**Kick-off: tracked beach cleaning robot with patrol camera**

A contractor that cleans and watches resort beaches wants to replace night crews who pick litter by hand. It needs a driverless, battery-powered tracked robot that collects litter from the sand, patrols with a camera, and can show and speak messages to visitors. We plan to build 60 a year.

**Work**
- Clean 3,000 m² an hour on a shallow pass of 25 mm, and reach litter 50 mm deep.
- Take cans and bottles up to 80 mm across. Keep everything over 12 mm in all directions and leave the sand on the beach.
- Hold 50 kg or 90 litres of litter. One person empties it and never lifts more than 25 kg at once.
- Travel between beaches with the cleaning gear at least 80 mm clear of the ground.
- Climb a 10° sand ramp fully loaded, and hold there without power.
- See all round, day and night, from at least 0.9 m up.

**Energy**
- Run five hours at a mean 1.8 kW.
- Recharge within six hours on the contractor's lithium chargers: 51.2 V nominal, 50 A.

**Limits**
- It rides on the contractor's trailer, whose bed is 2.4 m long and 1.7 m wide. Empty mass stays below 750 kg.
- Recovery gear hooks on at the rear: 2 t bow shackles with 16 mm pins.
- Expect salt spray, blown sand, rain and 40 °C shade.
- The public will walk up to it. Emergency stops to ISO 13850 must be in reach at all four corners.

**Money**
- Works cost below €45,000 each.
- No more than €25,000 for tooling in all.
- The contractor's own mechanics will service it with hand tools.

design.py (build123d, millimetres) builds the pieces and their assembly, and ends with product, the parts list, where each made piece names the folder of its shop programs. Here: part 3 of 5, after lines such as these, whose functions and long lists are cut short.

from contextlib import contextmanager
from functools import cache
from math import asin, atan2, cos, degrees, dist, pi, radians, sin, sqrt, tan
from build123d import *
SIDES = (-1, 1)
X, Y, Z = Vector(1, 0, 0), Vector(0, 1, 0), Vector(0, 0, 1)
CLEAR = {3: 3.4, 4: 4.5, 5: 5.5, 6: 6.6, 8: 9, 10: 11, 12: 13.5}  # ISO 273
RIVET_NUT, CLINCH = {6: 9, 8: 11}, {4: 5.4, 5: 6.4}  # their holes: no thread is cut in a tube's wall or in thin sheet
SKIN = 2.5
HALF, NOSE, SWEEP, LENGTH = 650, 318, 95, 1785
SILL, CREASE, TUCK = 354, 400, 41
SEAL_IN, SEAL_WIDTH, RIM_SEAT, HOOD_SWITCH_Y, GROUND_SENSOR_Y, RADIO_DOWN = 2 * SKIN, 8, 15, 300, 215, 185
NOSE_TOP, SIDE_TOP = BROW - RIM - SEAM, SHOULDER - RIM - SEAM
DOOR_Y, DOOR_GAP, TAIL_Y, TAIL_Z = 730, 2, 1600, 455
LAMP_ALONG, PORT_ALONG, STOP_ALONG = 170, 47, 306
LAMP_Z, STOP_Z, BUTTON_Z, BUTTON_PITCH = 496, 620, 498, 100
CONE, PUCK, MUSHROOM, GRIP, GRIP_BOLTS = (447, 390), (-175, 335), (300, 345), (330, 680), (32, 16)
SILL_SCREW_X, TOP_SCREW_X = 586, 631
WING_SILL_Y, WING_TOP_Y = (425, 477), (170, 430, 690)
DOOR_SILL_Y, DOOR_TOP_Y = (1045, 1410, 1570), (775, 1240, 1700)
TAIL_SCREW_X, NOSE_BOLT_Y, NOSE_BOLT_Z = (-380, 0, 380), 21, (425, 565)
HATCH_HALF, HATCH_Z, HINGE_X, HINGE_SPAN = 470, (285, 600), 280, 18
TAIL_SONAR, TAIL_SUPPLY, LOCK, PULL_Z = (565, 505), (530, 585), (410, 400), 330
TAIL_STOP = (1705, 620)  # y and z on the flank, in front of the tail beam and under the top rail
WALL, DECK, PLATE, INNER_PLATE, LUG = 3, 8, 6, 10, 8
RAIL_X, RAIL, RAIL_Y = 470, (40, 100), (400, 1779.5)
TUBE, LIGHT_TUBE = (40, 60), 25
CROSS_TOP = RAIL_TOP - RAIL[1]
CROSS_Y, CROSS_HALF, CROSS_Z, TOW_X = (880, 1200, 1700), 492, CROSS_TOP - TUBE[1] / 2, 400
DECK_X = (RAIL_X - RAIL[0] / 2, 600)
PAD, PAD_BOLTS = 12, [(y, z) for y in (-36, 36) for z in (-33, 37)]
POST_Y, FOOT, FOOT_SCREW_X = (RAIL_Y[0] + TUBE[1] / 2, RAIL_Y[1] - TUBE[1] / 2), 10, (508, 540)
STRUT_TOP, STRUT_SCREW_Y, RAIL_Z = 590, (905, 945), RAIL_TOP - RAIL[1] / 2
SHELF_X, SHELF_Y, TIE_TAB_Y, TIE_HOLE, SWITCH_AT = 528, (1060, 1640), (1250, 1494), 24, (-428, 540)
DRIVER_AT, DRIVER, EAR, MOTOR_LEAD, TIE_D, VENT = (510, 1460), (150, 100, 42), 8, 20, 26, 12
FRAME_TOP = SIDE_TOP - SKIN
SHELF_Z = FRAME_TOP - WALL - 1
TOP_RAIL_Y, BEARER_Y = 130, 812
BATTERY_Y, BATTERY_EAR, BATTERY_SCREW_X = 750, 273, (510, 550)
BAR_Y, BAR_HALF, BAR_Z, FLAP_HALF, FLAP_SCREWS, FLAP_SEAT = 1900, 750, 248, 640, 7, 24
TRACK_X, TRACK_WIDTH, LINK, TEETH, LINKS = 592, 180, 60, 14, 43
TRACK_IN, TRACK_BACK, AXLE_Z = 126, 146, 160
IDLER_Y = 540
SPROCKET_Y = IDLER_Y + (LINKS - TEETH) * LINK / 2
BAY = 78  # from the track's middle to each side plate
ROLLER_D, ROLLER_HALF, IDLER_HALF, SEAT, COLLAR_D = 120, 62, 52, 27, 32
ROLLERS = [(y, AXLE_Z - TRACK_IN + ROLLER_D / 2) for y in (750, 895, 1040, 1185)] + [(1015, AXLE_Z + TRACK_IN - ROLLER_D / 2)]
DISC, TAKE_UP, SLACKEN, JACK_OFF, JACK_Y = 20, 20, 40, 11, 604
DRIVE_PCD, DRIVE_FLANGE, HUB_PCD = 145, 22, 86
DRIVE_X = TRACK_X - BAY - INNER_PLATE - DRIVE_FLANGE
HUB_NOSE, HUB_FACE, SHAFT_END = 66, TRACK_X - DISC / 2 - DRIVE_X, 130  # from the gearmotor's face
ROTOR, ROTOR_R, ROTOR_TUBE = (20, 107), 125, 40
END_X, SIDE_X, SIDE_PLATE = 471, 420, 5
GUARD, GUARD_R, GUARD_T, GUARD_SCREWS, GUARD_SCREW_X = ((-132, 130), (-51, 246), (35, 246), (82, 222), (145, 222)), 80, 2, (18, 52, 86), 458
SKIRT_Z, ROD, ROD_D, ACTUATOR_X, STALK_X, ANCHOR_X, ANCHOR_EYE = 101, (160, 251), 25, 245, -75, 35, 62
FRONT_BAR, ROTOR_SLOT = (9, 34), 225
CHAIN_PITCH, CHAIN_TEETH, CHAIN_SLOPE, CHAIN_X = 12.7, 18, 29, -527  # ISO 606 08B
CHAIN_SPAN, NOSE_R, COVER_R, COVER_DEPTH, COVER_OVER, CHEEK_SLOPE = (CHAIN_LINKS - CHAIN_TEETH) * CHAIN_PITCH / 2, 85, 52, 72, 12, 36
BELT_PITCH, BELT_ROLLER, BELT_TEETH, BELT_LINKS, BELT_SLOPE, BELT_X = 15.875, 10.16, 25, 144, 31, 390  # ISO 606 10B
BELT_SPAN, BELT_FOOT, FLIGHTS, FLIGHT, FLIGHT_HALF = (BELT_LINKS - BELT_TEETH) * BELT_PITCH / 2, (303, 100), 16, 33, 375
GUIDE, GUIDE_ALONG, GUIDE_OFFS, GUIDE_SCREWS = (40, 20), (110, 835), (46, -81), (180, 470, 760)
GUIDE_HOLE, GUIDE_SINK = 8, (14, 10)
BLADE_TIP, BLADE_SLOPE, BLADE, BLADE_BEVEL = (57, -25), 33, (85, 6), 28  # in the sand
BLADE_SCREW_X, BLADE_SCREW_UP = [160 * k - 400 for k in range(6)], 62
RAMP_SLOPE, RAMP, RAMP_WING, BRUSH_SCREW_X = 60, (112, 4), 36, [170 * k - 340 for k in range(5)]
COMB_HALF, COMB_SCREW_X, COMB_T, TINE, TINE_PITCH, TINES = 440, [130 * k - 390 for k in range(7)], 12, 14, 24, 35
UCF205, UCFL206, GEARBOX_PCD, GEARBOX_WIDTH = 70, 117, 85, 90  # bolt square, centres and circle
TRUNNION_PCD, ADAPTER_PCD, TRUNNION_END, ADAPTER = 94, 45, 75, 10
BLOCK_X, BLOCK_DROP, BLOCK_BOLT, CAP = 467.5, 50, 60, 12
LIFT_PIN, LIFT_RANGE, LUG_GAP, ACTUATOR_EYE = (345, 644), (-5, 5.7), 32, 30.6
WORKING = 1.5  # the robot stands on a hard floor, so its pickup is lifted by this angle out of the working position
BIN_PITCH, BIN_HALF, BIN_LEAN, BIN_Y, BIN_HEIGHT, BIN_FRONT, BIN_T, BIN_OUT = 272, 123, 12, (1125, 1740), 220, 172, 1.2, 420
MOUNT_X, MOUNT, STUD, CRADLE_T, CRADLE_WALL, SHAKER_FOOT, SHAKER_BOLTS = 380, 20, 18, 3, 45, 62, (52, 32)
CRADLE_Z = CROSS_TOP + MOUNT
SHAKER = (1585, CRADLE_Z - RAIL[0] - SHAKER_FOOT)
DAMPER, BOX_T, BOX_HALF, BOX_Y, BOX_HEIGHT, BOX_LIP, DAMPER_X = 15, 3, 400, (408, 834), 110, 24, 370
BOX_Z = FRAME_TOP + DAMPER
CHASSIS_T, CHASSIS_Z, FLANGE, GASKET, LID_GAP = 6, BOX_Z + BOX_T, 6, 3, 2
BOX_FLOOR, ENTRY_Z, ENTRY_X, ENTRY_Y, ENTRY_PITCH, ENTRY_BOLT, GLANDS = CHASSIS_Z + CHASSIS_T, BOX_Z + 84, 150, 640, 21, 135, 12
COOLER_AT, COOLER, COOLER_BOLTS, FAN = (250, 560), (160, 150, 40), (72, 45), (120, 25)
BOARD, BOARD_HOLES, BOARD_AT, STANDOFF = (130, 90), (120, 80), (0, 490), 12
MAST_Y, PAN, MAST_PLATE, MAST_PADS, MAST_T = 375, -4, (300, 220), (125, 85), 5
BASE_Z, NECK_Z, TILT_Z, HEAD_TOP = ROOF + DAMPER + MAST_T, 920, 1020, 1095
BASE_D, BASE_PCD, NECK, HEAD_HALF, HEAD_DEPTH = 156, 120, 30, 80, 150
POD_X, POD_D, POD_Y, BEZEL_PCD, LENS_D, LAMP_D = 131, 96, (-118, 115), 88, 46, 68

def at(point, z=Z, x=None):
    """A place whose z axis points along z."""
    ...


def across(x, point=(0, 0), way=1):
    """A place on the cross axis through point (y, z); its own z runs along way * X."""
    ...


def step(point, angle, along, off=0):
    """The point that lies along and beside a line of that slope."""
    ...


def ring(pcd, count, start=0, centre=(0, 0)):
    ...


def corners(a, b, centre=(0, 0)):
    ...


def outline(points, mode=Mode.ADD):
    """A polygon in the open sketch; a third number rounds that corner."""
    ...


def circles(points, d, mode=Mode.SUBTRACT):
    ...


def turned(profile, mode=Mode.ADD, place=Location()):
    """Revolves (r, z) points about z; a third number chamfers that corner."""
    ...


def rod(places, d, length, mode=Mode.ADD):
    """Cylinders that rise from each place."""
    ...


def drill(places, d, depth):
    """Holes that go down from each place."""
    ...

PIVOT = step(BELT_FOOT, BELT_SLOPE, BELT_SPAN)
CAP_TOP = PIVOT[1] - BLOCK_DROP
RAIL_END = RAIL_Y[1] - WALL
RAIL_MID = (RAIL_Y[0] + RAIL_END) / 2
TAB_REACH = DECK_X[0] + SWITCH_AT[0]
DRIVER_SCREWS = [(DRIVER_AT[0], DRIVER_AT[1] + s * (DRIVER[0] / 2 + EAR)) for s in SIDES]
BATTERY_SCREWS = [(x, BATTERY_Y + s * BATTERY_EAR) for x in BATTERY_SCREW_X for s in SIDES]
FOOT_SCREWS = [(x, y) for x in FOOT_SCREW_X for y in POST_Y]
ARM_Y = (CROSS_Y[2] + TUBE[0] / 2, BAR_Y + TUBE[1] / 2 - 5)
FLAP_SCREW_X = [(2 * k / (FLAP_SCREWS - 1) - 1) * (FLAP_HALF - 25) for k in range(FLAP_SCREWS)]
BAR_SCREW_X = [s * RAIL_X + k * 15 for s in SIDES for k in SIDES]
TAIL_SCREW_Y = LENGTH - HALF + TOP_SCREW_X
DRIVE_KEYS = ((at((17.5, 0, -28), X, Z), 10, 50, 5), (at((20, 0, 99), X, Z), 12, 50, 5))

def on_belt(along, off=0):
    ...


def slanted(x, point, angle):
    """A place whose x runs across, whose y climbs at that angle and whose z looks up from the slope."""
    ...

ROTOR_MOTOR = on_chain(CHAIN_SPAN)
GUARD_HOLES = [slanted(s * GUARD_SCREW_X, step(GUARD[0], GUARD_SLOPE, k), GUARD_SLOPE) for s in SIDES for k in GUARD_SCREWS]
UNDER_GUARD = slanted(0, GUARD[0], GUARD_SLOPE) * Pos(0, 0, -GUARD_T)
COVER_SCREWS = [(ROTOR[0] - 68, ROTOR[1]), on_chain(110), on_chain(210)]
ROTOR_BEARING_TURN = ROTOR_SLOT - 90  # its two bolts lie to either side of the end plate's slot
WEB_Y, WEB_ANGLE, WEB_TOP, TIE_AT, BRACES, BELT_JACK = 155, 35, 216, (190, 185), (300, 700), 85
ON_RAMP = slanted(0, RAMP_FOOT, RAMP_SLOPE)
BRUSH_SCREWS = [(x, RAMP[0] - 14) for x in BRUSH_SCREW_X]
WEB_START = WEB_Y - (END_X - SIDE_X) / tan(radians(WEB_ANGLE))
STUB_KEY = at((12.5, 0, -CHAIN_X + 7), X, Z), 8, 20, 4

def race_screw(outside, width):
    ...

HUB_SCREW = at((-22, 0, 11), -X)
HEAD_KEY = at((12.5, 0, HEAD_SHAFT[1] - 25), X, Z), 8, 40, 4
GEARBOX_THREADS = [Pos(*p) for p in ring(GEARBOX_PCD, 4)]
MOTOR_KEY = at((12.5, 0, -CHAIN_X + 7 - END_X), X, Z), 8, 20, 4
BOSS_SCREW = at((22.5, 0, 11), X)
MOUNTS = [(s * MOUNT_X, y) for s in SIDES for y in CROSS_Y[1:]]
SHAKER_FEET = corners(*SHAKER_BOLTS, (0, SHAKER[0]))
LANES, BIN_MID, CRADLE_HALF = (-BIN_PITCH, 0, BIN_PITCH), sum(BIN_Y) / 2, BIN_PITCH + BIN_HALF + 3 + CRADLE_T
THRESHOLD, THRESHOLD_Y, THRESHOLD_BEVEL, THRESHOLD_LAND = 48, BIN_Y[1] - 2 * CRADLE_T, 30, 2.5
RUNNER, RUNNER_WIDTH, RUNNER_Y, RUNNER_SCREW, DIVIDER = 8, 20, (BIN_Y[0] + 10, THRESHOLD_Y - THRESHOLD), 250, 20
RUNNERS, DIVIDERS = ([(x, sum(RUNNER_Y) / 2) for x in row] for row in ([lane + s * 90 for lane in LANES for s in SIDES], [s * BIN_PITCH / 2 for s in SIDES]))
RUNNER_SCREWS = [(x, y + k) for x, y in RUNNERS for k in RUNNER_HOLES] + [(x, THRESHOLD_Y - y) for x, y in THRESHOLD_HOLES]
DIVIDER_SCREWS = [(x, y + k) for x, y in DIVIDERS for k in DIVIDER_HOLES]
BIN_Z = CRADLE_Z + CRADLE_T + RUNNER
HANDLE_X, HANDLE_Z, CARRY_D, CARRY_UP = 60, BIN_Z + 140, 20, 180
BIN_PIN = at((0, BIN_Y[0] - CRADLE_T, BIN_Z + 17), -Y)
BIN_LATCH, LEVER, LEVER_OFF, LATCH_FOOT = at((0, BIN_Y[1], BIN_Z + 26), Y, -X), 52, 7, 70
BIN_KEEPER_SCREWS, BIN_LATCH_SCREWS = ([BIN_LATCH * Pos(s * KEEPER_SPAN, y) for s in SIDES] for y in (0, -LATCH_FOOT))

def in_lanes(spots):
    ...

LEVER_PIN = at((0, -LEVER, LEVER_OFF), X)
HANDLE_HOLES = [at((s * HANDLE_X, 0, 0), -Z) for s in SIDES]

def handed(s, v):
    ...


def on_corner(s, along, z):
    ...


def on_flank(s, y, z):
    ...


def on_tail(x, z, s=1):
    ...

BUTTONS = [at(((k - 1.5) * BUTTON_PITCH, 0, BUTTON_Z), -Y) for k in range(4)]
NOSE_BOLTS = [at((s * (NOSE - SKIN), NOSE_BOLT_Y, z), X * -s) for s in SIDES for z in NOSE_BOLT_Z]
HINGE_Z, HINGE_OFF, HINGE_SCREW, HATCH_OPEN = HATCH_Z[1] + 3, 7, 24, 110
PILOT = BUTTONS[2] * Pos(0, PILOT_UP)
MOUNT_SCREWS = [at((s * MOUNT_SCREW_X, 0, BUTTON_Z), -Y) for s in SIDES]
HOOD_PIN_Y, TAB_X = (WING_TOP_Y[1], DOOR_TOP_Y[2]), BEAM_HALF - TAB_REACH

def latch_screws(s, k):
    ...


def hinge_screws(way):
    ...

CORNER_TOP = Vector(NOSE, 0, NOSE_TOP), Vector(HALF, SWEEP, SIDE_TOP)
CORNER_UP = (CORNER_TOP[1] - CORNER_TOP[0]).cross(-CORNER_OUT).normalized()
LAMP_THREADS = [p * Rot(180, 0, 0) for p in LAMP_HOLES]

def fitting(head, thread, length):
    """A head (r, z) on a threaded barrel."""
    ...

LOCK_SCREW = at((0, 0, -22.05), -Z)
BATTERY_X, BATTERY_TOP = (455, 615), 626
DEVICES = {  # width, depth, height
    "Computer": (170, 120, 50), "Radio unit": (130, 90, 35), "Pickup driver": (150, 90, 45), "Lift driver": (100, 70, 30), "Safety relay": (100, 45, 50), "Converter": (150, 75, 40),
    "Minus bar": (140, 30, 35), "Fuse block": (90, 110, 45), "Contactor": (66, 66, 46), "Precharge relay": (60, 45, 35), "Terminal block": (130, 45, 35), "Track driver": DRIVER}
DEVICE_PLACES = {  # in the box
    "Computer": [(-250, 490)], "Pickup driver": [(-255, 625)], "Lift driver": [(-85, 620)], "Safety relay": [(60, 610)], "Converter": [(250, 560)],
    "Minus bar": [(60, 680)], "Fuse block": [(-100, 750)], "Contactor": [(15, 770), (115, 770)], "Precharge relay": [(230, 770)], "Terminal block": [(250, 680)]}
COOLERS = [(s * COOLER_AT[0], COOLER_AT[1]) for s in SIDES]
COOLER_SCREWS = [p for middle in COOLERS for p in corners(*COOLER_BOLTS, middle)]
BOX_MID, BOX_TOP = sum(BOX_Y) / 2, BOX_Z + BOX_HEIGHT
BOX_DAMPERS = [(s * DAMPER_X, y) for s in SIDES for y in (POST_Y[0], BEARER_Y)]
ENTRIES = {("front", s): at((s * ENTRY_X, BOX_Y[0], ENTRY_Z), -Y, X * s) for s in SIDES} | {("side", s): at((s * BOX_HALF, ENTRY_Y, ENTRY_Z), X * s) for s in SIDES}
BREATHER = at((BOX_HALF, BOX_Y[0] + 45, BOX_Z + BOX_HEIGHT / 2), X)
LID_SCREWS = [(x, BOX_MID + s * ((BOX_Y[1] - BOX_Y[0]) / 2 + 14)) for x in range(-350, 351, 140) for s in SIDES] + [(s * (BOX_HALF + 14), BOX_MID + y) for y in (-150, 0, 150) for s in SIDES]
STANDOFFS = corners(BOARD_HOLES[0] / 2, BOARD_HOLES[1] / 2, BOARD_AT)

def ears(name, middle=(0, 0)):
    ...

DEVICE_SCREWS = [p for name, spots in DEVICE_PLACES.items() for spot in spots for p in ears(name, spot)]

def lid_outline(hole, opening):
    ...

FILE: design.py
@cache
def make_box_flange():
    with BuildPart() as flange:
        with BuildSketch():
            lid_outline(4, True)
        extrude(amount=-FLANGE)
    return flange.part


@cache
def make_lid():
    with BuildPart() as lid:
        with BuildSketch():
            lid_outline(CLEAR[4], False)
        extrude(amount=SKIN)
    return lid.part


@cache
def make_gasket():
    """Closed-cell foam; spacers in its holes stop the lid at a third of squeeze."""
    with BuildPart() as gasket:
        with BuildSketch():
            lid_outline(8, True)
        extrude(amount=GASKET)
    return gasket.part


@cache
def make_entry():
    """A frame with membrane glands and its own gasket."""
    with BuildPart() as entry:
        with BuildSketch():
            RectangleRounded(2 * ENTRY_BOLT + 16, 30, 6)
            with GridLocations(ENTRY_PITCH, 1, GLANDS, 1):
                Circle(6, mode=Mode.SUBTRACT)
            circles([(s * ENTRY_BOLT, 0) for s in SIDES], CLEAR[4])
        extrude(amount=6)
    return entry.part


@cache
def make_breather():  # the O-ring under its head isn't drawn
    """Its membrane passes air as the box warms and cools, and keeps water and salt out."""
    with BuildPart() as breather:
        fitting([(11, 0), (11, 8, 2), (0, 8)], 16, 10)
    return breather.part


@cache
def make_device(name):
    """A cased unit on a foot with two ears; its sockets are on top."""
    width, depth, height = DEVICES[name]
    with BuildPart() as device:
        with BuildSketch():
            RectangleRounded(width + 4 * EAR - 4, 24, 3)
            circles(ears(name), CLEAR[4])
        extrude(amount=3)
        with BuildSketch():
            RectangleRounded(width, depth, min(width, depth) / 2 - 1 if name == "Contactor" else 4)
        extrude(amount=height)
        if depth >= 70:
            with Locations(*[(0, s * depth / 2, z) for s in SIDES for z in range(8, height - 4, 7)]):
                Box(width - 12, 12, 3, mode=Mode.SUBTRACT)
    return device.part


@cache
def make_cooler():
    """A finned heat sink, whose fan draws air from the robot's open underside."""
    width, depth, height = COOLER
    with BuildPart() as cooler:
        with BuildSketch():
            Rectangle(width, depth)
            circles(corners(*COOLER_BOLTS), CLEAR[4])
        extrude(amount=4)
        with BuildSketch():
            with GridLocations((FAN[0] - 3) / 13, 1, 14, 1):
                Rectangle(2, depth)
        extrude(amount=height)
        with BuildSketch(Plane.XY.offset(height)):
            RectangleRounded(FAN[0], FAN[0], 6)
            Circle(FAN[0] / 2 - 4, mode=Mode.SUBTRACT)
            Circle(22)
            with PolarLocations(38, 7):
                Rectangle(38, 3)
        extrude(amount=FAN[1])
    return cooler.part


@cache
def make_board():
    with BuildPart() as board:
        with BuildSketch():
            RectangleRounded(*BOARD, 3)
            circles(corners(BOARD_HOLES[0] / 2, BOARD_HOLES[1] / 2), 3.2)
        extrude(amount=1.6)
    return board.part


# ---------------------------------------------------------------- mast plate, and the sealed pan-tilt camera that is bought whole

BASE_H, NECK_D, TILT_D, TILT_HALF = NECK_Z - BASE_Z, 44, 30, 92
BASE_HOLES = [at((*p, 0), -Z) for p in ring(BASE_PCD, 4, 45)]
HEAD_ROWS = [(NECK_Z + 2, 150, 150, 74), (965, 2 * HEAD_HALF, HEAD_DEPTH, 36), (1068, 2 * HEAD_HALF, HEAD_DEPTH, 14), (HEAD_TOP, 156, 104, 12)]  # z, width, depth, corner
HEAD_SCREWS = [at((s * 16, 2 - HEAD_DEPTH / 2, 970 - TILT_Z), -Y) for s in SIDES]


@cache
def make_mast_plate():
    with BuildPart() as plate:
        with BuildSketch():
            RectangleRounded(*MAST_PLATE, 15)
            outline([(MAST_PLATE[0] / 2, -60), (MUSHROOM[0] - 54, -45, 10), (MUSHROOM[0] - 54, 45, 10), (MAST_PLATE[0] / 2, 60)])
            circles(corners(*MAST_PADS) + ring(BASE_PCD, 4, 45), CLEAR[6])
            Circle(10, mode=Mode.SUBTRACT)
        extrude(amount=-MAST_T)
    return plate.part


@cache
def make_camera_base():
    r = BASE_D / 2
    with BuildPart() as base:
        turned([(0, 0), (r, 0, 1), (r, BASE_H, 2), (r - 8, BASE_H), (r - 8, BASE_H + 1.95), (NECK_D / 2, BASE_H + 1.95), (NECK_D / 2, BASE_H + NECK, 1), (0, BASE_H + NECK)])
        drill(BASE_HOLES, 6, 14)
    return base.part


def head_form(wall):
    sections = []
    for k, (z, width, depth, corner) in enumerate(HEAD_ROWS):
        with BuildSketch(Plane.XY.offset(z - TILT_Z + wall * (1, 0, -0.4, -1)[k]), mode=Mode.PRIVATE) as section:
            RectangleRounded(width - 2 * wall, depth - 2 * wall, corner - wall)
        sections.append(section.sketch)
    return loft(sections, ruled=True, mode=Mode.PRIVATE)


@cache
def make_camera_head():
    """About the tilt axis, with the seam between its two cast covers."""
    with BuildPart() as head:
        add(head_form(0))
        Box(1.5, 2 * HEAD_DEPTH, 2 * HEAD_DEPTH, mode=Mode.SUBTRACT)
        add(head_form(1.5))
        rod([(0, 0, NECK_Z - TILT_Z)], NECK_D + 0.1, NECK + 1, Mode.SUBTRACT)
        rod([across(-TILT_HALF)], TILT_D + 0.1, 2 * TILT_HALF, Mode.SUBTRACT)
        rod(HEAD_SCREWS, 8, 3, Mode.SUBTRACT)
        drill(HEAD_SCREWS, 2.9, 14)
    return head.part


POD_FRONT = at((0, POD_Y[0], 0), -Y)
BEZEL_HOLES = [Pos(*p) for p in ring(BEZEL_PCD, 3, 90)]


@cache
def make_pod(s):
    """About its own axis, with its sun shield and the boss for the tilt shaft."""
    r, length, inner = POD_D / 2, POD_Y[1] - POD_Y[0], HEAD_HALF + 0.1 - POD_X
    with BuildPart() as pod:
        with BuildSketch(Plane(POD_FRONT * Plane.XZ.location)):
            outline([(0, -length), (r, -length, 22), (r, 0), (40, 0), (40, -12), (0, -12)])
        revolve(axis=Axis.Y)
        with BuildSketch(Plane(POD_FRONT * Plane.XZ.rotated((0, 0, -35)).location)):
            outline([(r + 7, 22), (r + 9, 22), (r + 9, 15 - length), (r + 7, 15 - length)])
        revolve(axis=Axis((0, 0, 0), -Y), revolution_arc=160)
        with Locations(*[POD_FRONT * Rot(0, 0, a) * Pos(r + 3, 0, -length / 2) for a in (-20, 45, 110)]):
            Box(10, 2, length - 80)
        rod([across(inner)], 50, 20)
        rod([across(inner)], TILT_D, TILT_HALF - POD_X - inner, Mode.SUBTRACT)
        drill([POD_FRONT * p for p in BEZEL_HOLES], 2.9, 8)
        if s < 0:
            mirror(about=Plane.YZ, mode=Mode.REPLACE)
    return pod.part


@cache
def make_bezel(window):
    with BuildPart() as bezel:
        turned([(window / 2 + 2.5, -3), (40, -3, 0.5), (40, 0), (POD_D / 2, 0, 0.5), (POD_D / 2, 6, 1), (window / 2, 6, 2), (window / 2, 0), (window / 2 + 2.5, 0)])
        drill([p * Pos(0, 0, 6) for p in BEZEL_HOLES], CLEAR[3], 6)
    return bezel.part


@cache
def make_glass(window):
    with BuildPart() as glass:
        rod([(0, 0, -3)], window + 5, 3)
    return glass.part


@cache
def make_zoom_camera():
    with BuildPart() as camera:
        turned([(0, -12), (40, -12), (40, -3), (20, -3), (16, -8), (0, -6)])
    return camera.part


@cache
def make_infrared_lamp():
    with BuildPart() as lamp:
        rod([(0, 0, -12)], 80, 9)
        with Locations(*[(*p, 2) for p in [(0, 0), *ring(42, 6)]]):
            Sphere(10, mode=Mode.SUBTRACT)
    return lamp.part


# ================================================================ where each copy goes, and in which order

places, bodies, order, joins, joints = {}, {"frame": []}, [], [], []
HOME = Location()
PICKUP, LIFTED = ("lift", "belt", "belt foot", "rotor", "rotor motor"), Pos(0, *PIVOT) * Rot(-WORKING, 0, 0) * Pos(0, *PIVOT).inverse()


def lifted(point):
    """A point of the pickup, lifted out of the sand."""
    return (LIFTED * Pos(*point)).position


def lifted_way(way):
    return [lifted_way(move) for move in way] if isinstance(way, list) else Vector(way).rotate(Axis.X, -WORKING)


def put(piece, spots, body="frame"):
    """Adds copies of a piece to a body, and gives their names."""
    spots = spots if isinstance(spots, list) else [spots]
    first = len(places.setdefault(piece, []))
    places[piece] += [LIFTED * spot for spot in spots] if body in PICKUP else spots
    names = [f"{piece}-{first + k + 1}" for k in range(len(spots))]
    bodies.setdefault(body, []).extend(names)
    return names


def bring(names, way=None, travel=60, **how):
    """One step of the assembly; way is the side that it comes from, or a list of moves."""
    if way is not None and any(names[0] in bodies.get(body, ()) for body in PICKUP):
        way = lifted_way(way)
    moves = {} if way is None else {"path": way} if isinstance(way, list) else {"from": way, "travel": travel}
    order.append({"put": list(names), **moves, **how})
    return names


def fit(piece, spots, way=None, travel=60, body="frame", join=None, to=()):
    """Places copies, brings them in, and joins each to the pieces named."""
    names = bring(put(piece, spots, body), way, travel)
    joins.extend([name, other, join] for name in names for other in to)
    return names


def weld(piece, spots, way, to, body="frame", travel=60):
    return fit(piece, spots, way, travel, body, "weld", to)


def out(spot):
    return Plane(spot).z_dir


def screws(kind, d, length, spots, body="frame", lift=0, then=()):
    """Screws whose heads bear lift above the spots; then is the rest of the way out of a tight place."""
    ways = {}
    for spot in spots:
        ways.setdefault(tuple(round(v, 4) for v in out(spot)), []).extend(put(f"{kind} screw M{d}x{length}", spot * Pos(0, 0, lift), body))
    for way, together in ways.items():
        bring(together, [Vector(way) * (length + 2), *then] if then else way, length + 2)


def nuts(d, spots, grip, body="frame", then=()):
    for spot in spots:
        fit(f"Nut M{d}", spot * Pos(0, 0, -grip) * Rot(180, 0, 0), [out(spot) * -2 * d, *then] if then else -out(spot), 2 * d, body)


def rivet_nuts(d, spots, tube_copy, body="frame"):
    """Set flush in a tube's wall, at the spots."""
    for spot in spots:
        fit(f"Rivet nut M{d}", spot, out(spot), d + 10, body, "crimp", tube_copy)


def clinch_nuts(d, spots, sheet, body="frame", t=SKIN):
    """Pressed into the sheet from behind the spots."""
    for spot in spots:
        fit(f"Clinch nut M{d}", spot * Pos(0, 0, -t) * Rot(180, 0, 0), -out(spot), 4, body, "press", sheet)


def plug(size, spot, tube_copy):
    fit(f"Tube plug {size}", spot, out(spot), 20, join="press", to=tube_copy)


def hole_plugs(d, spots, wall, body="frame"):
    """They keep salt water out of a tube."""
    fit(f"Hole plug {d}", spots, out(spots[0]), 10, body, "press", wall)


def panel_fitting(pieces, spot, thread, body="frame", t=SKIN):
    """A fitting from outside and its lock nut from inside."""
    names = bring([put(piece, spot, body)[0] for piece in pieces], out(spot), 70)
    fit(f"Lock nut M{thread}", spot * Pos(0, 0, -t) * Rot(180, 0, 0), -out(spot), 60, body)
    return names


def bearing(size, spot, inner_body, outer_body, shaft=None, seat=None, travel=80):
    """Both rings, from the spot's z; each is pressed onto the piece named."""
    inner, outer = put(f"Bearing {size} inner", spot, inner_body), put(f"Bearing {size} outer", spot, outer_body)
    bring(inner + outer, out(spot), travel)
    joins.extend([a[0], b[0], "press"] for a, b in ((inner, shaft), (outer, seat)) if b)
    return inner, outer


def key(size, seat, spot, body, way=None):
    place, _, _, depth = seat
    return fit(f"Key {size}", spot * place * Pos(0, 0, -depth), way or out(spot * place), 12, body)


@contextmanager
def group(name, way=None, travel=100, **how):
    """What is built aside, and then brought in as one."""
    first = len(order)
    yield
    order[first:] = [{"group": name, "steps": order[first:]}]
    bring(["@" + name], way, travel, **how)


def hinge(name, on, point, axis=X, **more):
    joints.append({"name": name, "type": "hinge", "on": on, "moves": name, "at": lifted(point) if on in PICKUP else point, "axis": axis, **more})


def upright(x, y, low, high):
    return Pos(x, y, (low + high) / 2)


def crosswise(point, x=0, turn=0):
    return across(x, point) * Rot(0, 0, turn)


def lengthwise(x, y, z):
    return at((x, y, z), -Y)


HAND = {-1: "right", 1: "left"}  # as the robot drives

# Main frame: MIG-welded in a fixture
cross_tubes = fit("Cross tube", [crosswise((y, CROSS_Z)) for y in CROSS_Y], Z)

for s in SIDES:
    for k in (0, 1):
        weld("Track pad", crosswise((CROSS_Y[k], CROSS_Z), s * (CROSS_HALF + PAD / 2)), X * s, [cross_tubes[k]])
    rail = weld("Rail", lengthwise(s * RAIL_X, RAIL_MID, RAIL_Z) * Rot(0, 0, 90 - 90 * s), Z, cross_tubes)
    arm = weld("Bar arm", lengthwise(s * RAIL_X, sum(ARM_Y) / 2, BAR_Z - TUBE[0]), Y, cross_tubes[2:])
    deck = weld("Deck", Pos(0, 0, SILL - DECK / 2) * Rot(0, 90 - 90 * s, 0), Z, rail)
    post = weld("Pivot post", upright(s * RAIL_X, PIVOT[0], SILL, CAP_TOP - CAP), Z, deck)
    weld("Pivot cap", Pos(s * RAIL_X, PIVOT[0], CAP_TOP - CAP / 2) * Rot(0, 0, 90 - 90 * s), Z, post)
    weld("Tow eye", across(s * TOW_X, (ARM_Y[0], CROSS_Z)), Y, cross_tubes[2:])
    tabs = [Pos(s * DECK_X[0], y, RAIL_Z) * Rot(0, 0, 90 - 90 * s) for y in TIE_TAB_Y[:1 + (s < 0)]]
    weld("Tie tab", tabs, X * -s, rail)
    for piece, tab in zip(("Split grommet", "Shaker grommet"), tabs):
        fit(piece, tab * Pos(-TIE_HOLE, 0, WALL / 2), Z, 20)
    rivet_nuts(8, [across(s * DECK_X[0], (y, RAIL_Z), -s) for y in STRUT_SCREW_Y], rail)
    rivet_nuts(6, [Pos(s * RAIL_X + k * 15, BAR_Y, BAR_Z - TUBE[0] / 2) for k in SIDES], arm)
    for k in (1, 2):
        rivet_nuts(6, [Pos(s * MOUNT_X, CROSS_Y[k], CROSS_TOP)], [cross_tubes[k]])
    plug("100x40", at((s * RAIL_X, RAIL_Y[0], RAIL_Z), -Y, Z), rail)
    plug("100x40", at((s * RAIL_X, RAIL_END, RAIL_Z), Y, Z), rail)
    hole_plugs(RIVET_NUT[6], [Pos(s * MOUNT_X, CROSS_Y[0], CROSS_TOP)], cross_tubes[:1])
    plug("60x40", at((s * RAIL_X, ARM_Y[1], BAR_Z - TUBE[0]), Y), arm)
    plug("60x40", at((s * CROSS_HALF, CROSS_Y[2], CROSS_Z), X * s, Z), cross_tubes[2:])


def wheel_on_axle(name, point, s, wheel, half):
    """The axle, bearings, collars and lip seals of a roller or idler; the room behind each seal is packed with grease."""
    middle = across(s * TRACK_X, point, s)
    axle = fit("Axle", middle, X * s, 160)
    for d in SIDES:
        end = across(s * TRACK_X + d * SEAT, point, d)
        bearing(6205, end, "frame", name, axle, wheel, 60)
        fit("Axle collar", end * Pos(0, 0, 15), X * d, 40)
        fit("Wheel seal", end * Pos(0, 0, half - SEAT - 8), X * d, 40, name, "press", wheel)
    hinge(name, "frame", middle.position)


def jack(lug, reach, length, body="frame"):
    """A jack screw that stands reach out of the middle of its lug, and its lock nut."""
    screws("Set", 10, length, [lug * Pos(0, 0, length - reach)], body)
    fit("Jack nut", lug * Pos(0, 0, PAD / 2), out(lug), length - reach, body)


def track_plate(piece, s, side):
    """A side plate with its jack lug and screw; side is 1 for the outer one."""
    face = s * (TRACK_X + side * BAY)
    plate = fit(piece, across(face + s * side * (PLATE if side > 0 else INNER_PLATE) / 2))
    weld("Jack lug", at((face, JACK_Y, AXLE_Z), Y, Z * (-s * side)), X * (-s * side), plate)
    jack(at((face - s * side * JACK_OFF, JACK_Y, AXLE_Z), Y, Z), JACK_Y - IDLER_Y - COLLAR_D / 2, 80)


def axle_screws(x, way, length):
    """The idler's screw has a washer over its slot."""
    slot = across(x, (IDLER_Y, AXLE_Z), way)
    fit("Washer M12", slot, X * way, 20)
    screws("Cap", 12, length, [across(x, p, way) for p in ROLLERS] + [slot * Pos(0, 0, 2.5)])


# Track units
sprockets, track_wheels, tracks, track_drives = {}, {}, {}, {}
for s in SIDES:
    hand, way = HAND[s], X * s
    drive, face = f"{hand} sprocket", across(s * DRIVE_X, (SPROCKET_Y, AXLE_Z), s)
    with group(f"{hand} inner plate", way):
        track_plate("Inner track plate", s, -1)
    bolts = [across(s * (TRACK_X - BAY), (y + a, CROSS_Z + b), s) for y in CROSS_Y[:2] for a, b in PAD_BOLTS]
    fit("Washer M10", bolts, way, 20)
    screws("Cap", 10, 25, bolts, lift=2)
    with group(f"{hand} drive", [-way * 115, Z * -300]):
        housing, shaft = fit("Drive housing", face), fit("Drive shaft", face, way, 160, drive)
        bearing(6208, face * Pos(0, 0, 22) * Rot(180, 0, 0), drive, "frame", shaft, housing, 100)
        bearing(6208, face * Pos(0, 0, HUB_NOSE - 18), drive, "frame", shaft, housing, 100)
        fit("Circlip", face * Pos(0, 0, HUB_NOSE), way, 80, join="snap", to=housing)
        fit("Lip seal", face * Pos(0, 0, HUB_NOSE + 3), way, 80, join="press", to=housing)
        key("10x8x50", DRIVE_KEYS[0], face, drive)
        key("12x8x50", DRIVE_KEYS[1], face, drive)
        track_drives[s] = bring(put("Track gearmotor", face) + put("Track gearmotor output", face * Pos(0, 0, 3), drive), -way, 70)
        screws("Cap", 8, 30, [face * Pos(*p, -12) * Rot(180, 0, 0) for p in ring(DRIVE_PCD, 4, 45)])
    screws("Cap", 10, 25, [face * Pos(*p, DRIVE_FLANGE + INNER_PLATE) for p in ring(DRIVE_PCD, 4)])
    fit("Sprocket hub", face, way, 80, drive)
    sprockets[s] = fit("Track sprocket", across(s * TRACK_X, (SPROCKET_Y, AXLE_Z), s), way, 60, drive)
    screws("Cap", 10, 30, [face * Pos(*p, HUB_FACE + DISC) for p in ring(HUB_PCD, 4, 45)], drive)
    fit("End washer", face * Pos(0, 0, SHAFT_END), way, 30, drive)
    screws("Cap", 12, 25, [face * Pos(0, 0, SHAFT_END + PLATE)], drive)
    hinge(drive, "frame", (s * TRACK_X, SPROCKET_Y, AXLE_Z))
    for k, point in enumerate(ROLLERS):
        name = f"{hand} roller {k + 1}"
        with group(name, way, 200):
            track_wheels[s, name] = fit("Roller", across(s * TRACK_X, point), body=name)
            wheel_on_axle(name, point, s, track_wheels[s, name], ROLLER_HALF)
    name, middle = f"{hand} idler", across(s * TRACK_X, (IDLER_Y, AXLE_Z), s)
    with group(name, [Y * -3, way * 200]):
        hub = fit("Idler hub", middle, body=name)
        track_wheels[s, name] = weld("Idler disc", middle, -way, hub, name, 100)
        wheel_on_axle(name, (IDLER_Y, AXLE_Z), s, hub, IDLER_HALF)
    axle_screws(s * (TRACK_X - BAY - INNER_PLATE), -s, 30)
    with group(f"{hand} outer plate", way):
        track_plate("Outer track plate", s, 1)
    axle_screws(s * (TRACK_X + BAY + PLATE), s, 25)
    tracks[s] = bring(put("Track", across(s * TRACK_X, (SPROCKET_Y, AXLE_Z))), in_place="wound")

# Track drivers, beside their motors
DRIVERS = {s: Pos(s * DRIVER_AT[0], DRIVER_AT[1], SILL) * Rot(0, 0, 90) for s in SIDES}
fit("Track driver", list(DRIVERS.values()), Z)
screws("Button", 4, 10, [Pos(s * x, y, SILL + 3) for s in SIDES for x, y in DRIVER_SCREWS])

# Bin cradle and smoothing bar
fit("Cradle mount", [Pos(*p, CROSS_TOP) for p in MOUNTS], Z)
with group("cradle", Z, 400):
    cradle = fit("Cradle", HOME)
    weld("Shaker tube", crosswise((SHAKER[0], CRADLE_Z - RAIL[0] / 2)), -Z, cradle)
    weld("Bin pin", in_lanes([BIN_PIN]), -Y, cradle, travel=30)
    fit("Runner", [Pos(*p, BIN_Z - RUNNER) for p in RUNNERS], Z)
    fit("Divider", [Pos(*p, BIN_Z - RUNNER) for p in DIVIDERS], Z)
    threshold = fit("Threshold", Pos(0, THRESHOLD_Y, BIN_Z - RUNNER) * Rot(0, 0, 180), Z)
    for points, height, length in ((RUNNER_SCREWS, RUNNER, 20), (DIVIDER_SCREWS, DIVIDER, 30)):
        bolts = [Pos(*p, BIN_Z - RUNNER + height) for p in points]
        screws("Flush", 5, length, bolts, lift=-0.5)
        nuts(5, bolts, height + CRADLE_T)
    shaker = bring(put("Vibration motor", Pos(0, *SHAKER)) + put("Vibration motor rotor", across(0, SHAKER), "shaker") + put("Vibration motor cap", [across(0, SHAKER, s) for s in SIDES]), -Z)
    screws("Cap", 8, 16, [Pos(*p, CRADLE_Z - RAIL[0] + WALL) for p in SHAKER_FEET], then=[Z * 30])
screws("Button", 6, 10, [Pos(*p, CRADLE_Z + CRADLE_T) for p in MOUNTS])
hinge("shaker", "frame", (0, *SHAKER))
bar = fit("Smoothing bar", crosswise((BAR_Y, BAR_Z)), Z)
screws("Cap", 6, 16, [Pos(x, BAR_Y, BAR_Z - TUBE[0] / 2 + WALL) for x in BAR_SCREW_X])
hole_plugs(VENT, [Pos(x, BAR_Y, BAR_Z + TUBE[0] / 2) for x in BAR_SCREW_X], bar)
bar_back = at((0, BAR_Y + TUBE[1] / 2, BAR_Z), Y, -X)
rivet_nuts(6, [bar_back * Pos(x, 0) for x in FLAP_SCREW_X], bar)
for s in SIDES:
    plug("60x40", across(s * BAR_HALF, (BAR_Y, BAR_Z), s), bar)
fit("Flap", bar_back, Y)
fit("Flap strip", bar_back * Pos(0, 0, 6), Y)
fit("Flap stud", [bar_back * Pos(x, 0, 9) for x in FLAP_SCREW_X[::2]], Y, 20)
screws("Button", 6, 25, [bar_back * Pos(x, 0, 9) for x in FLAP_SCREW_X[1::2]])
screws("Button", 6, 30, [bar_back * Pos(x, 0, 17) for x in FLAP_SCREW_X[::2]])

# Pickup: built on a bench, then lowered onto the pivot posts
UP_BELT, OFF_BELT, DOWN_BLADE, DOWN_SLOT = (Vector(0, *step((0, 0), angle, 1)) for angle in (BELT_SLOPE, BELT_SLOPE + 90, BLADE_SLOPE + 180, ROTOR_SLOT))
ROD_BOSSES = {s: at((s * SIDE_X, *ROD), X * -s, -Y) for s in SIDES}
with group("pickup", Z, 800):
    lift = "lift"
    braces = fit("Brace", [crosswise(on_belt(k), turn=BELT_SLOPE) for k in BRACES], body=lift)
    ties = fit("Front bar", UNDER_GUARD, Z, body=lift)
    ties += fit("Blade carrier", slanted(0, step(BLADE_TIP, BLADE_SLOPE, BLADE_SCREW_UP, -BLADE[1]), BLADE_SLOPE), -Z, body=lift)
    ramp = weld("Ramp", ON_RAMP, Z, ties[1:], lift)
    for s in SIDES:
        side = weld("Side plate", across(s * (SIDE_X + SIDE_PLATE / 2)), X * s, braces + ramp, lift)
        weld("Rod boss", ROD_BOSSES[s], X * -s, side, lift)
        links = weld("Plate tie", lengthwise(s * (END_X + SIDE_X + SIDE_PLATE) / 2, *TIE_AT), X * s, side, lift)
        links += weld("Web", Pos(s * END_X, WEB_START) * Rot(0, 0, s * WEB_ANGLE) * across(-s * RAMP[1] / 2), -Y, side + ramp, lift)
        end = weld("End plate" if s > 0 else "Motor end plate", across(s * (END_X + PLATE / 2)), X * s, ties + ramp + links, lift)
        weld("Guard tab", UNDER_GUARD * Pos(s * GUARD_SCREW_X, 0), X * -s, end, lift)
        hole_plugs(VENT, [across(s * (SIDE_X + SIDE_PLATE), on_belt(k), s) for k in BRACES], side, lift)
    belt_wheels, races = {}, {}
    for s in SIDES:
        weld("Jack lug", at((s * (SIDE_X + SIDE_PLATE), *on_belt(BELT_JACK)), UP_BELT, X.cross(UP_BELT) * s), X * s, [f"Side plate-{1 + (s > 0)}"], lift, 30)
    for s in SIDES:
        way, face = X * s, across(s * (SIDE_X + SIDE_PLATE), PIVOT, s)
        with group(f"{HAND[s]} trunnion", way):
            trunnion, seat = fit("Trunnion", face, body=lift), face * Pos(0, 0, 10) * Rot(180, 0, 0)
            outer = put("Head bearing outer", seat, lift)
            bring(outer + put("Head bearing inner", seat, "belt"), -way)
            joins.append([outer[0], trunnion[0], "press"])
        races["belt", s] = seat * race_screw(37, 27)
        screws("Cap", 8, 16, [face * Pos(*p, -SIDE_PLATE) * Rot(180, 0, 0) for p in ring(TRUNNION_PCD, 4, 45)], lift)
        foot = across(s * (SIDE_X + SIDE_PLATE), BELT_FOOT, s) * Rot(0, 0, s * BELT_SLOPE)
        bring(put("Foot bearing", foot, lift) + put("Foot bearing inner", foot * Pos(0, 0, 2), "belt foot"), way)
        races["belt foot", s] = foot * Pos(0, 0, 2) * race_screw(37, 34)
        bolts = [foot * Pos(*p, 14) for p in corners(UCF205 / 2, UCF205 / 2)]
        screws("Cap", 10, 35, bolts, lift)
        fit("Washer M10", [spot * Pos(0, 0, -14 - SIDE_PLATE - 2) for spot in bolts], -way, 20, lift)
        nuts(10, bolts, 14 + SIDE_PLATE + 2, lift)
        jack(at((s * (SIDE_X + SIDE_PLATE + JACK_OFF), *on_belt(BELT_JACK)), UP_BELT, X.cross(UP_BELT)), BELT_JACK - UCF205 / 2 - 12.5, 60, lift)
        for off in GUIDE_OFFS:
            fit("Chain guide", slanted(s * (SIDE_X - GUIDE[0] / 2), on_belt(0, off), BELT_SLOPE) * Rot(0, 90 + 90 * s, 0), (OFF_BELT * off).normalized(), 100, lift)
            grip = GUIDE[0] - GUIDE_SINK[1]
            bolts = [across(s * (SIDE_X - grip), on_belt(k, off), -s) for k in GUIDE_SCREWS]
            fit("Washer M6", bolts, -way, 15, lift)
            screws("Cap", 6, 45, bolts, lift, 1.6, [-way * 2 * GUIDE_SINK[1], (OFF_BELT * off).normalized() * 250])
            nuts(6, bolts, grip + SIDE_PLATE, lift)
    fit("Brush strip", ON_RAMP, -out(ON_RAMP), 30, lift)
    screws("Button", 5, 16, [ON_RAMP * Pos(*p) for p in BRUSH_SCREWS], lift)
    nuts(5, [ON_RAMP * Pos(*p) for p in BRUSH_SCREWS], RAMP[1] + 2, lift)
    # The chain has an even number of links round an odd sprocket, so the two shafts stand half a turn apart.
    for name, point, turn in (("belt", PIVOT, BELT_SLOPE), ("belt foot", BELT_FOOT, BELT_SLOPE + 180)):
        spots = [crosswise(point, s * BELT_X, turn) * Rot(0, 90 + 90 * s, 0) for s in SIDES]
        belt_wheels[name] = [fit("Belt sprocket", spot, [UP_BELT * 15, X * -s * 120, Z * 250], body=name)[0] for s, spot in zip(SIDES, spots)]
        shaft = fit("Head shaft" if name == "belt" else "Foot shaft", crosswise(point, turn=turn), X, 1050, name)
        for spot, wheel in zip(spots, belt_wheels[name]):
            pin = spot * at((0, 0, 16), X)
            fit("Spring pin", pin, out(pin), 50, name, "press", [wheel] + shaft)
        screws("Set", 6, 6, [races[name, s] for s in SIDES], name)
        hinge(name, lift, (0, *point))
    # The belt is laid on open and closed with a connecting rod, which isn't drawn
    sieve_belt = bring(put("Sieve belt", crosswise(PIVOT, turn=BELT_SLOPE), lift), in_place="wound")
    for s in SIDES:
        spot = across(s * BLOCK_X, PIVOT, s)
        with group(f"{HAND[s]} pivot", X * s, 130):
            fit("Pivot bush", spot, join="press", to=fit("Pivot block", across(s * BLOCK_X, PIVOT)), way=X * -s)
    adapter = across(SIDE_X + SIDE_PLATE + TRUNNION_END, PIVOT)
    fit("Motor adapter", adapter, X, 80, lift)
    screws("Cap", 6, 20, [adapter * Pos(*p, ADAPTER) for p in ring(ADAPTER_PCD, 4)], lift)
    key("8x7x40", HEAD_KEY, crosswise(PIVOT, turn=BELT_SLOPE), "belt")
    BELT_MOTOR = adapter * Pos(0, 0, ADAPTER) * Rot(180, 0, 0)
    belt_drive = bring(put("Belt gearmotor", BELT_MOTOR, lift) + put("Belt gearmotor output", BELT_MOTOR * Pos(0, 0, -8) * Rot(0, 0, -BELT_SLOPE), "belt"), X, 80)
    screws("Cap", 8, 100, [adapter * Pos(*p, ADAPTER + GEARBOX_WIDTH + 2) for p in ring(GEARBOX_PCD, 4, 45)], lift)
    blade = slanted(0, BLADE_TIP, BLADE_SLOPE)
    fit("Blade", blade, DOWN_BLADE, 200, lift)
    screws("Flush", 6, 16, [blade * Pos(x, BLADE_SCREW_UP) for x in BLADE_SCREW_X], lift)
    # The rotor's long stub goes aslant into the motor end plate, and the other end then swings up its slot.
    ON_ROTOR, slant = crosswise(ROTOR, turn=CHAIN_SLOPE), 16
    way_out = [(X * cos(radians(slant)) + DOWN_SLOT * sin(radians(slant))) * 85, DOWN_SLOT * 300]
    with group("rotor", lifted_way(way_out), turn={"at": lifted((-END_X - PLATE / 2, *ROTOR)), "axis": lifted_way(X.cross(DOWN_SLOT)), "angle": slant}):
        barrel = fit("Rotor tube", crosswise(ROTOR), body="rotor")
        for s in SIDES:
            end = ON_ROTOR * Rot(90 - 90 * s, 0, 0)
            weld("Rotor stub" if s > 0 else "Driven stub", end, X * s, weld("Rotor disc", end * Pos(0, 0, COMB_HALF), X * s, barrel, "rotor"), "rotor")
        for k in range(4):
            face = crosswise(ROTOR, turn=90 * k) * at((0, ROTOR_TUBE / 2, 0), Y, Z)
            rivet_nuts(6, [face * Pos(x, 0) for x in COMB_SCREW_X], barrel, "rotor")
            fit("Comb", face, out(face), 10, "rotor")
            fit("Comb strip", face * Pos(0, 0, COMB_T), out(face), 10, "rotor")
            screws("Button", 6, 30, [face * Pos(x, 0, COMB_T + 3) for x in COMB_SCREW_X], "rotor")
    for s in SIDES:
        face = across(s * (END_X + PLATE), ROTOR, s)
        housing = face * Rot(0, 0, s * ROTOR_BEARING_TURN)
        bring(put("Rotor bearing", housing, lift) + put("Rotor bearing inner", face * Pos(0, 0, 2), "rotor"), X * s, 90)
        bolts = [housing * Pos(*p, 13) for p in ring(UCFL206, 2)]
        for spot in bolts:  # the nuts are held behind the plate, beside the disc
            fit("Nut M10", spot * Pos(0, 0, -13 - PLATE) * Rot(180, 0, 0), Z if spot.position.Z > ROTOR[1] else DOWN_BLADE, 150, lift)
        screws("Cap", 10, 35, bolts, lift)
        screws("Set", 6, 6, [face * Pos(0, 0, 2) * race_screw(42, 38)], "rotor")
    hinge("rotor", lift, (0, *ROTOR))
    ROTOR_DRIVE = across(-END_X, ROTOR_MOTOR, -1) * Rot(0, 0, -90)
    motor_shaft = across(-END_X, ROTOR_MOTOR, -1) * Rot(0, 0, 180 - CHAIN_SLOPE)
    rotor_drive = bring(put("Rotor gearmotor", ROTOR_DRIVE, lift) + put("Rotor gearmotor output", motor_shaft, "rotor motor"), [X * 30, Y * 1.5 + Z * 9, X * 55, Z * 200])
    fit("Washer M8", [ROTOR_DRIVE * p * Pos(0, 0, PLATE) for p in GEARBOX_THREADS], -X, 20, lift)
    screws("Cap", 8, 20, [ROTOR_DRIVE * p for p in GEARBOX_THREADS], lift, PLATE + 1.6)
    hinge("rotor motor", lift, (CHAIN_X, *ROTOR_MOTOR))
    key("8x7x20", MOTOR_KEY, motor_shaft, "rotor motor")
    key("8x7x20", STUB_KEY, ON_ROTOR * Rot(180, 0, 0), "rotor")
    chain_wheels = []
    for name, point, turn in (("rotor motor", ROTOR_MOTOR, 180), ("rotor", ROTOR, 0)):
        spot = across(CHAIN_X, point, -1) * Rot(0, 0, turn - CHAIN_SLOPE)
        chain_wheels += fit("Chain sprocket", spot, -X, 40, name)
        screws("Set", 6, 8, [spot * HUB_SCREW], name, -1.5)
    # The chain is laid on open and closed with its connecting link, which isn't drawn
    chain = bring(put("Chain", crosswise(ROTOR_MOTOR, CHAIN_X, CHAIN_SLOPE), lift), in_place="wound")
    cover_x = -END_X - PLATE - COVER_DEPTH
    fit("Case gasket", across(-END_X - PLATE - GASKET), -X, 80, lift, "glue", ["Motor end plate-1"])
    fit("Cover spacer", [across(cover_x, p) for p in COVER_SCREWS], -X, 80, lift)
    with group("chain case", -X):
        cover = fit("Cover plate", across(cover_x - GUARD_T), body=lift)
        band = weld("Cover band", crosswise(ROTOR_MOTOR, cover_x, CHAIN_SLOPE), X, cover, lift)
        weld("Nose band", across(cover_x, ROTOR), X, cover + band, lift, 80)
        weld("Nose cheek", across(cover_x - 2 * GUARD_T), -X, cover, lift)
    screws("Cap", 6, 80, [across(cover_x - GUARD_T, p, -1) for p in COVER_SCREWS], lift)
    with group("guard", lifted_way(out(UNDER_GUARD))):
        fit("Skirt", HOME, -Plane(UNDER_GUARD).y_dir, 20, lift, "clamp", fit("Guard", HOME, body=lift))
    screws("Button", 6, 10, GUARD_HOLES, lift)
screws("Cap", 10, 30, [Pos(s * BLOCK_X, PIVOT[0] + d * BLOCK_BOLT, CAP_TOP + 20) for s in SIDES for d in SIDES])

# Body frame; the batteries slide in from the sides
with group("body frame", Z, 450):
    beams = [fit(name, crosswise((y, FRAME_TOP - TUBE[0] / 2)), Z)[0] for name, y in zip(("Portal beam", "Tail beam"), POST_Y)]
    beams += fit("Box bearer", crosswise((BEARER_Y, FRAME_TOP - LIGHT_TUBE / 2)), Z)
    posts = {}
    HOOD_SWITCHES = {s: at((s * TAB_X, HOOD_SWITCH_Y, SIDE_TOP - 7), Z, X * s) for s in SIDES}
    # Each ground sensor looks down past the pickup's end, at sand that neither blade nor track has touched.
    GROUND_SENSORS = {s: at((s * TAB_X, GROUND_SENSOR_Y, FRAME_TOP - 20), -Z, X * s) for s in SIDES}
    for s in SIDES:
        top_rail = weld("Top rail", lengthwise(s * TOP_SCREW_X, (RAIL_END + TOP_RAIL_Y) / 2, FRAME_TOP - LIGHT_TUBE / 2), X * s, beams)
        weld("Shelf", Pos(0, 0, SHELF_Z - SKIN / 2) * Rot(0, 90 - 90 * s, 0), X * -s, top_rail)
        weld("Lift lug", [across(s * ACTUATOR_X + d * (LUG_GAP + LUG) / 2, LIFT_PIN) for d in SIDES], -Y, beams[:1])
        for k, (y, beam) in enumerate(zip(POST_Y, beams)):
            posts[s, k] = weld("Post", upright(s * RAIL_X, y, SILL + FOOT, FRAME_TOP - TUBE[0]), -Z, [beam])
            weld("Post foot", Pos(s * RAIL_X, y, SILL + FOOT / 2) * Rot(0, 0, 90 - 90 * s), -Z, posts[s, k])
        weld("Strut", across(s * (DECK_X[0] - LUG / 2)), X * -s, posts[s, 0])
        for piece, spot in (("Hood switch", HOOD_SWITCHES[s]), ("Ground sensor", GROUND_SENSORS[s])):
            weld("Switch tab", spot, X * -s, top_rail)
            panel_fitting([piece], spot, 18)
        for y, way in ((TOP_RAIL_Y, -Y), (RAIL_END, Y)):
            plug("25x25", at((s * TOP_SCREW_X, y, FRAME_TOP - LIGHT_TUBE / 2), way), top_rail)
        rivet_nuts(6, [Pos(s * TOP_SCREW_X, y, FRAME_TOP) for y in WING_TOP_Y + DOOR_TOP_Y], top_rail)
        for beam, y in ((beams[0], POST_Y[0]), (beams[2], BEARER_Y)):
            rivet_nuts(6, [Pos(s * DAMPER_X, y, FRAME_TOP)], [beam])
    rivet_nuts(6, [Pos(x, TAIL_SCREW_Y, FRAME_TOP) for x in TAIL_SCREW_X], beams[1:2])
    weld("Lock keeper", at((DECK_X[0], LENGTH - 18.2, LOCK[1]), Y, X), -X, posts[1, 1])
    HATCH_SWITCH = on_tail(*SWITCH_AT) * Pos(0, 0, -14)
    weld("Switch tab", HATCH_SWITCH, X, posts[-1, 1])
    panel_fitting(["Hatch switch"], HATCH_SWITCH, 18)
    HOOD_PLUG = at((RAIL_X, POST_Y[1] - TUBE[1] / 2 - TAB_REACH, SWITCH_AT[1]), Z, Y)
    weld("Switch tab", HOOD_PLUG, -Y, posts[1, 1])
    panel_fitting(["Hood plug"], HOOD_PLUG, 18)
for s in SIDES:
    screws("Cap", 8, 20, [Pos(s * x, y, SILL + FOOT) for x, y in FOOT_SCREWS], then=[X * s * 200])
    screws("Cap", 8, 25, [across(s * (DECK_X[0] - LUG), (y, RAIL_Z), -s) for y in STRUT_SCREW_Y], then=[Y * 40, Z * -300])
    fit("Battery", Pos(s * sum(BATTERY_X) / 2, BATTERY_Y, SILL) * Rot(0, 0, 90 - 90 * s), X * s, 250)
    screws("Cap", 8, 12, [Pos(s * x, y, SILL + 4) for x, y in BATTERY_SCREWS])

# Lift: each actuator hangs in its fork, and the cross rod is pushed through both eyes
RAM_EYE = tuple(lifted((0, *ROD)))[1:]
LEAN = degrees(atan2(LIFT_PIN[0] - RAM_EYE[0], LIFT_PIN[1] - RAM_EYE[1]))
# The rams' end switches end the lift: fully drawn in, the blade is about 100 above the ground; run out, 100 below it.
STROKE = [round(dist(LIFT_PIN, step(PIVOT, angle, RAM_EYE[0] - PIVOT[0], RAM_EYE[1] - PIVOT[1])) - dist(LIFT_PIN, RAM_EYE) + s / 2) for s, angle in zip(SIDES, LIFT_RANGE)]
ACTUATORS, lift_drives = {s: slanted(s * ACTUATOR_X, LIFT_PIN, -LEAN) for s in SIDES}, {}
for s in SIDES:
    case, ram = f"{HAND[s]} actuator", f"{HAND[s]} ram"
    lift_drives[s] = bring(put("Actuator", ACTUATORS[s], case) + put("Actuator rod", slanted(s * ACTUATOR_X, RAM_EYE, -LEAN), ram), [Y * -60, Z * 500])
    pin = [across(s * (ACTUATOR_X + LUG_GAP / 2 + LUG), LIFT_PIN, s)]
    screws("Cap", 12, 65, pin)
    nuts(12, pin, LUG_GAP + 2 * LUG, then=[Z * 200])  # the screw is a pivot: its self-locking nut is run up to the lug, not tightened
    hinge(case, "frame", ACTUATORS[s].position, range=(-11, 10))
    joints.append({"name": ram, "type": "slide", "on": case, "moves": ram, "at": (s * ACTUATOR_X, *RAM_EYE), "axis": -out(ACTUATORS[s]), "range": STROKE})
hinge(lift, "frame", (0, *PIVOT), range=LIFT_RANGE, holds_by=lift_drives[-1])
on_rod = fit("Depth sensor", across(STALK_X, ROD), Z, 200, lift) + fit("Lead anchor", across(ANCHOR_X, ROD), Z, 200, lift)
fit("Lift rod", across(0, ROD), X, 1000, lift, "clamp", on_rod)
screws("Set", 8, 10, [spot * BOSS_SCREW for spot in ROD_BOSSES.values()], lift)

# Control box: wired on a bench
BOARD_Z = CHASSIS_Z + STANDOFF
fit("Damper", [Pos(*p, FRAME_TOP) for p in BOX_DAMPERS], Z)
with group("control box", Z, 200):
    box = fit("Control box", HOME)
    flange = weld("Box flange", Pos(0, 0, BOX_TOP), Z, box)
    for entry in ENTRIES.values():
        bolts = [entry * Pos(s * ENTRY_BOLT, 0) for s in SIDES]
        clinch_nuts(4, bolts, box, t=BOX_T)
        fit("Cable entry", entry, out(entry), 30)
        screws("Button", 4, 12, bolts, lift=6)
    with group("chassis", Z, 200):
        chassis = fit("Chassis plate", Pos(0, 0, CHASSIS_Z))
        fit("Standoff", [Pos(*p, CHASSIS_Z) for p in STANDOFFS], -Z, 20, join="press", to=chassis)
        fit("Control board", Pos(*BOARD_AT, BOARD_Z), Z, 130)
        screws("Cap", 3, 6, [Pos(*p, BOARD_Z + 1.6) for p in STANDOFFS])
        for name, spots in DEVICE_PLACES.items():
            fit(name, [Pos(*p, BOX_FLOOR) for p in spots], Z, 130)
        screws("Button", 4, 8, [Pos(*p, BOX_FLOOR + 3) for p in DEVICE_SCREWS])
    panel_fitting(["Breather"], BREATHER, 16, t=BOX_T)
    fit("Cooler", [at((*p, BOX_Z), -Z) for p in COOLERS], -Z)  # bedded in heat-conducting sealant, which isn't drawn
    screws("Button", 4, 12, [at((*p, BOX_Z), -Z) for p in COOLER_SCREWS], lift=4)
screws("Button", 6, 16, [Pos(*p, BOX_FLOOR) for p in BOX_DAMPERS])  # bedded in sealant, which isn't drawn
fit("Lid gasket", Pos(0, 0, BOX_TOP), Z, join="glue", to=flange)
fit("Lid spacer", [Pos(*p, BOX_TOP) for p in LID_SCREWS], Z, 10)
fit("Lid", Pos(0, 0, BOX_TOP + LID_GAP), Z)
screws("Button", 4, 12, [Pos(*p, BOX_TOP + LID_GAP + SKIN) for p in LID_SCREWS])

# Panels, with their fittings
LAMP_PIECES = ["Headlight", "Headlight ring", "Headlight indicator", "Headlight reflector", "Headlight lens"]
CORNER_SEAMS = {s: at(handed(s, (CORNER_TOP[0] + CORNER_TOP[1]) / 2), handed(s, CORNER_UP), handed(s, CORNER_TOP[1] - CORNER_TOP[0]) * s) for s in SIDES}
NOSE_SEAM, TAIL_SEAM = Pos(0, 0, NOSE_TOP), Pos(0, LENGTH, SIDE_TOP) * Rot(0, 0, 180)
for s in SIDES:
    hand = HAND[s].title()
    with group(f"{hand} wing", X * s, 200):
        wing, lamp = fit(f"{hand} wing", HOME), on_corner(s, LAMP_ALONG, LAMP_Z)
        clinch_nuts(4, latch_screws(s, 0), wing)
        bring([put(piece, lamp * Rot(0, 0, 30 * s * (piece in LAMP_PIECES[1:3])))[0] for piece in LAMP_PIECES], out(lamp), 90)
        screws("Cap", 4, 10, [lamp * p for p in LAMP_THREADS], lift=SKIN)
        panel_fitting(["Ultrasonic sensor"], on_corner(s, PORT_ALONG, LAMP_Z), 50)
        panel_fitting(["Stop button", "Stop button head"], on_corner(s, STOP_ALONG, STOP_Z), 22)
        fit("Corner seal", CORNER_SEAMS[s], Z, join="glue", to=wing)
    with group(f"{hand} flank", X * s, 250):
        flank = fit(f"{hand} flank", HOME)
        clinch_nuts(4, latch_screws(s, 1) + latch_screws(s, 2), flank)
        panel_fitting(["Ultrasonic sensor"], on_tail(*TAIL_SONAR, s), 50)
        panel_fitting(["Charge socket" if s > 0 else "Isolator"], on_tail(*TAIL_SUPPLY, s), 50)
        panel_fitting(["Stop button", "Stop button head"], on_flank(s, *TAIL_STOP), 22)
    sill = [Pos(s * SILL_SCREW_X, y, SILL + SKIN) for y in WING_SILL_Y + DOOR_SILL_Y]
    screws("Cap", 6, 10, sill[:1], then=[Y * (WING_SILL_Y[1] - WING_SILL_Y[0]), Z * 400])
    screws("Cap", 6, 10, sill[1:])
    screws("Button", 6, 16, [Pos(s * TOP_SCREW_X, y, SIDE_TOP) for y in WING_TOP_Y + DOOR_TOP_Y if y not in HOOD_PIN_Y])
    fit("Hood pin", [Pos(s * TOP_SCREW_X, y, SIDE_TOP) for y in HOOD_PIN_Y], Z, 20)
    fit("Side seal", Pos(s * HALF, (SWEEP + LENGTH) / 2, SIDE_TOP) * Rot(0, 0, 90 * s), Z, join="glue", to=wing + flank)
with group("nose", -Y, 150):
    nose = fit("Nose panel", HOME)
    for piece, spot in zip(("Power button", "Mode button", "Reset button", "Mode button"), BUTTONS):
        panel_fitting([piece], spot, 22)
    panel_fitting(["Pilot lamp"], PILOT, 8)
    fit("Tie mount", [spot * Pos(0, 0, -SKIN) * Rot(0, 180, 0) for spot in MOUNT_SCREWS], Y)
    screws("Button", 4, 12, MOUNT_SCREWS)
    nuts(4, MOUNT_SCREWS, SKIN + 2)
    fit("Nose seal", NOSE_SEAM, Z, join="glue", to=nose)
screws("Cap", 6, 16, NOSE_BOLTS, then=[Y * 30, Z * 400])
nuts(6, NOSE_BOLTS, 2 * SKIN, then=[Y * 60, Z * 400])

# Bins and hatch. A bin is drawn out to its stops, where it lies on threshold and smoothing bar, and is lifted off by its carrying bar.
bins, bin_stops = [], []

for name, lane in zip(("right bin", "middle bin", "left bin"), [Pos(x, 0) for x in LANES]):
    latch, keeper_bolts, latch_bolts = f"{name} latch", [lane * p for p in BIN_KEEPER_SCREWS], [lane * p for p in BIN_LATCH_SCREWS]
    with group(name, [Y * (BIN_OUT - 10), Z * 10, Y * 450]):
        basket = fit("Bin", lane, body=name)
        weld("Carrying bar", lane * across(0, (BIN_MID, BIN_Z + CARRY_UP)), X, basket, name, BIN_PITCH)
        wedges = weld("Bin stop", [lane * across(s * 40, (RUNNER_Y[1] - BIN_OUT, BIN_Z)) for s in SIDES], -Z, basket, name)
        fit("Bin handle", lane * at((0, BIN_Y[1], HANDLE_Z), Y), Y, body=name)
        screws("Button", 6, 10, [lane * at((s * HANDLE_X, BIN_Y[1] - BIN_T, HANDLE_Z), -Y) for s in SIDES], name, then=[Y * -20, Z * 200])
        fit("Keeper", lane * BIN_LATCH, Y, body=name)
        screws("Button", 4, 10, keeper_bolts, name, 1.5)
        nuts(4, keeper_bolts, BIN_T, name)
    bin_latch = bring(put("Bin latch", lane * BIN_LATCH) + put("Bin latch lever", lane * BIN_LATCH, latch), Y)
    screws("Button", 4, 12, latch_bolts, lift=1.5)
    nuts(4, latch_bolts, CRADLE_T, then=[Z * -200])
    hinge(latch, "frame", (lane * BIN_LATCH * LEVER_PIN).position, -X, range=(0, 90), holds_by=bin_latch, after={"lock": 90, "hatch": 100})
    joints.append({"name": name, "type": "slide", "on": "frame", "moves": name, "at": (lane.position.X, BIN_MID, BIN_Z), "axis": Y, "range": (0, BIN_OUT), "lifts_off": True, "after": {"lock": 90, "hatch": 100, latch: 90}})
    bins += basket
    bin_stops += [{"joint": name, "at": 0, "between": basket + cradle}, {"joint": name, "at": BIN_OUT, "between": wedges[:1] + threshold},
                  {"joint": latch, "at": 0, "between": bin_latch[1:] + basket}, {"joint": latch, "at": 90, "between": bin_latch}]
bumpers = [fit("Bumper", at((s * (HATCH_HALF - 10), RAIL_Y[1], TAIL_Z), -Y), Y, join="glue", to=posts[s, 1])[0] for s in SIDES]
with group("hatch", [Z * 35, Y * 100]):
    hatch, spot = fit("Hatch", HOME, body="hatch"), on_tail(*LOCK)
    clinch_nuts(5, hinge_screws(-1), hatch, "hatch")
    lock = bring(put("Cam lock", spot, "hatch") + put("Cam lock knob", spot, "lock"), Y)
    fit("Lock nut M19", spot * Pos(0, 0, -SKIN) * Rot(180, 0, 0), -Y, 30, "hatch")
    fit("Lock tongue", spot * Pos(0, 0, -22.05), -Y, 10, "lock")
    screws("Button", 5, 8, [spot * LOCK_SCREW], "lock")
    fit("Hatch handle", on_tail(0, PULL_Z), Y, body="hatch")
    screws("Button", 6, 12, [on_tail(0, PULL_Z) * p for p in HANDLE_HOLES], "hatch", SKIN)
with group("tail", Y, 60):
    tail = fit("Tail panel", HOME)
    clinch_nuts(5, hinge_screws(1), tail)
screws("Button", 6, 16, [Pos(x, TAIL_SCREW_Y, SIDE_TOP) for x in TAIL_SCREW_X])
fit("Tail seal", TAIL_SEAM, Z, join="glue", to=tail)
leaves = []
for s in SIDES:
    spot = on_tail(s * HINGE_X, HINGE_Z) * Pos(0, 0, HINGE_OFF)
    leaves += bring(put("Hinge", spot) + put("Hinge leaf", spot, "hatch"), Y)
screws("Button", 5, 8, hinge_screws(1), lift=3)
screws("Button", 5, 8, hinge_screws(-1), "hatch", 3)
hinge("hatch", "frame", (0, LENGTH + HINGE_OFF, HINGE_Z), range=(0, HATCH_OPEN), holds_by=leaves[:2], after={"lock": 90})
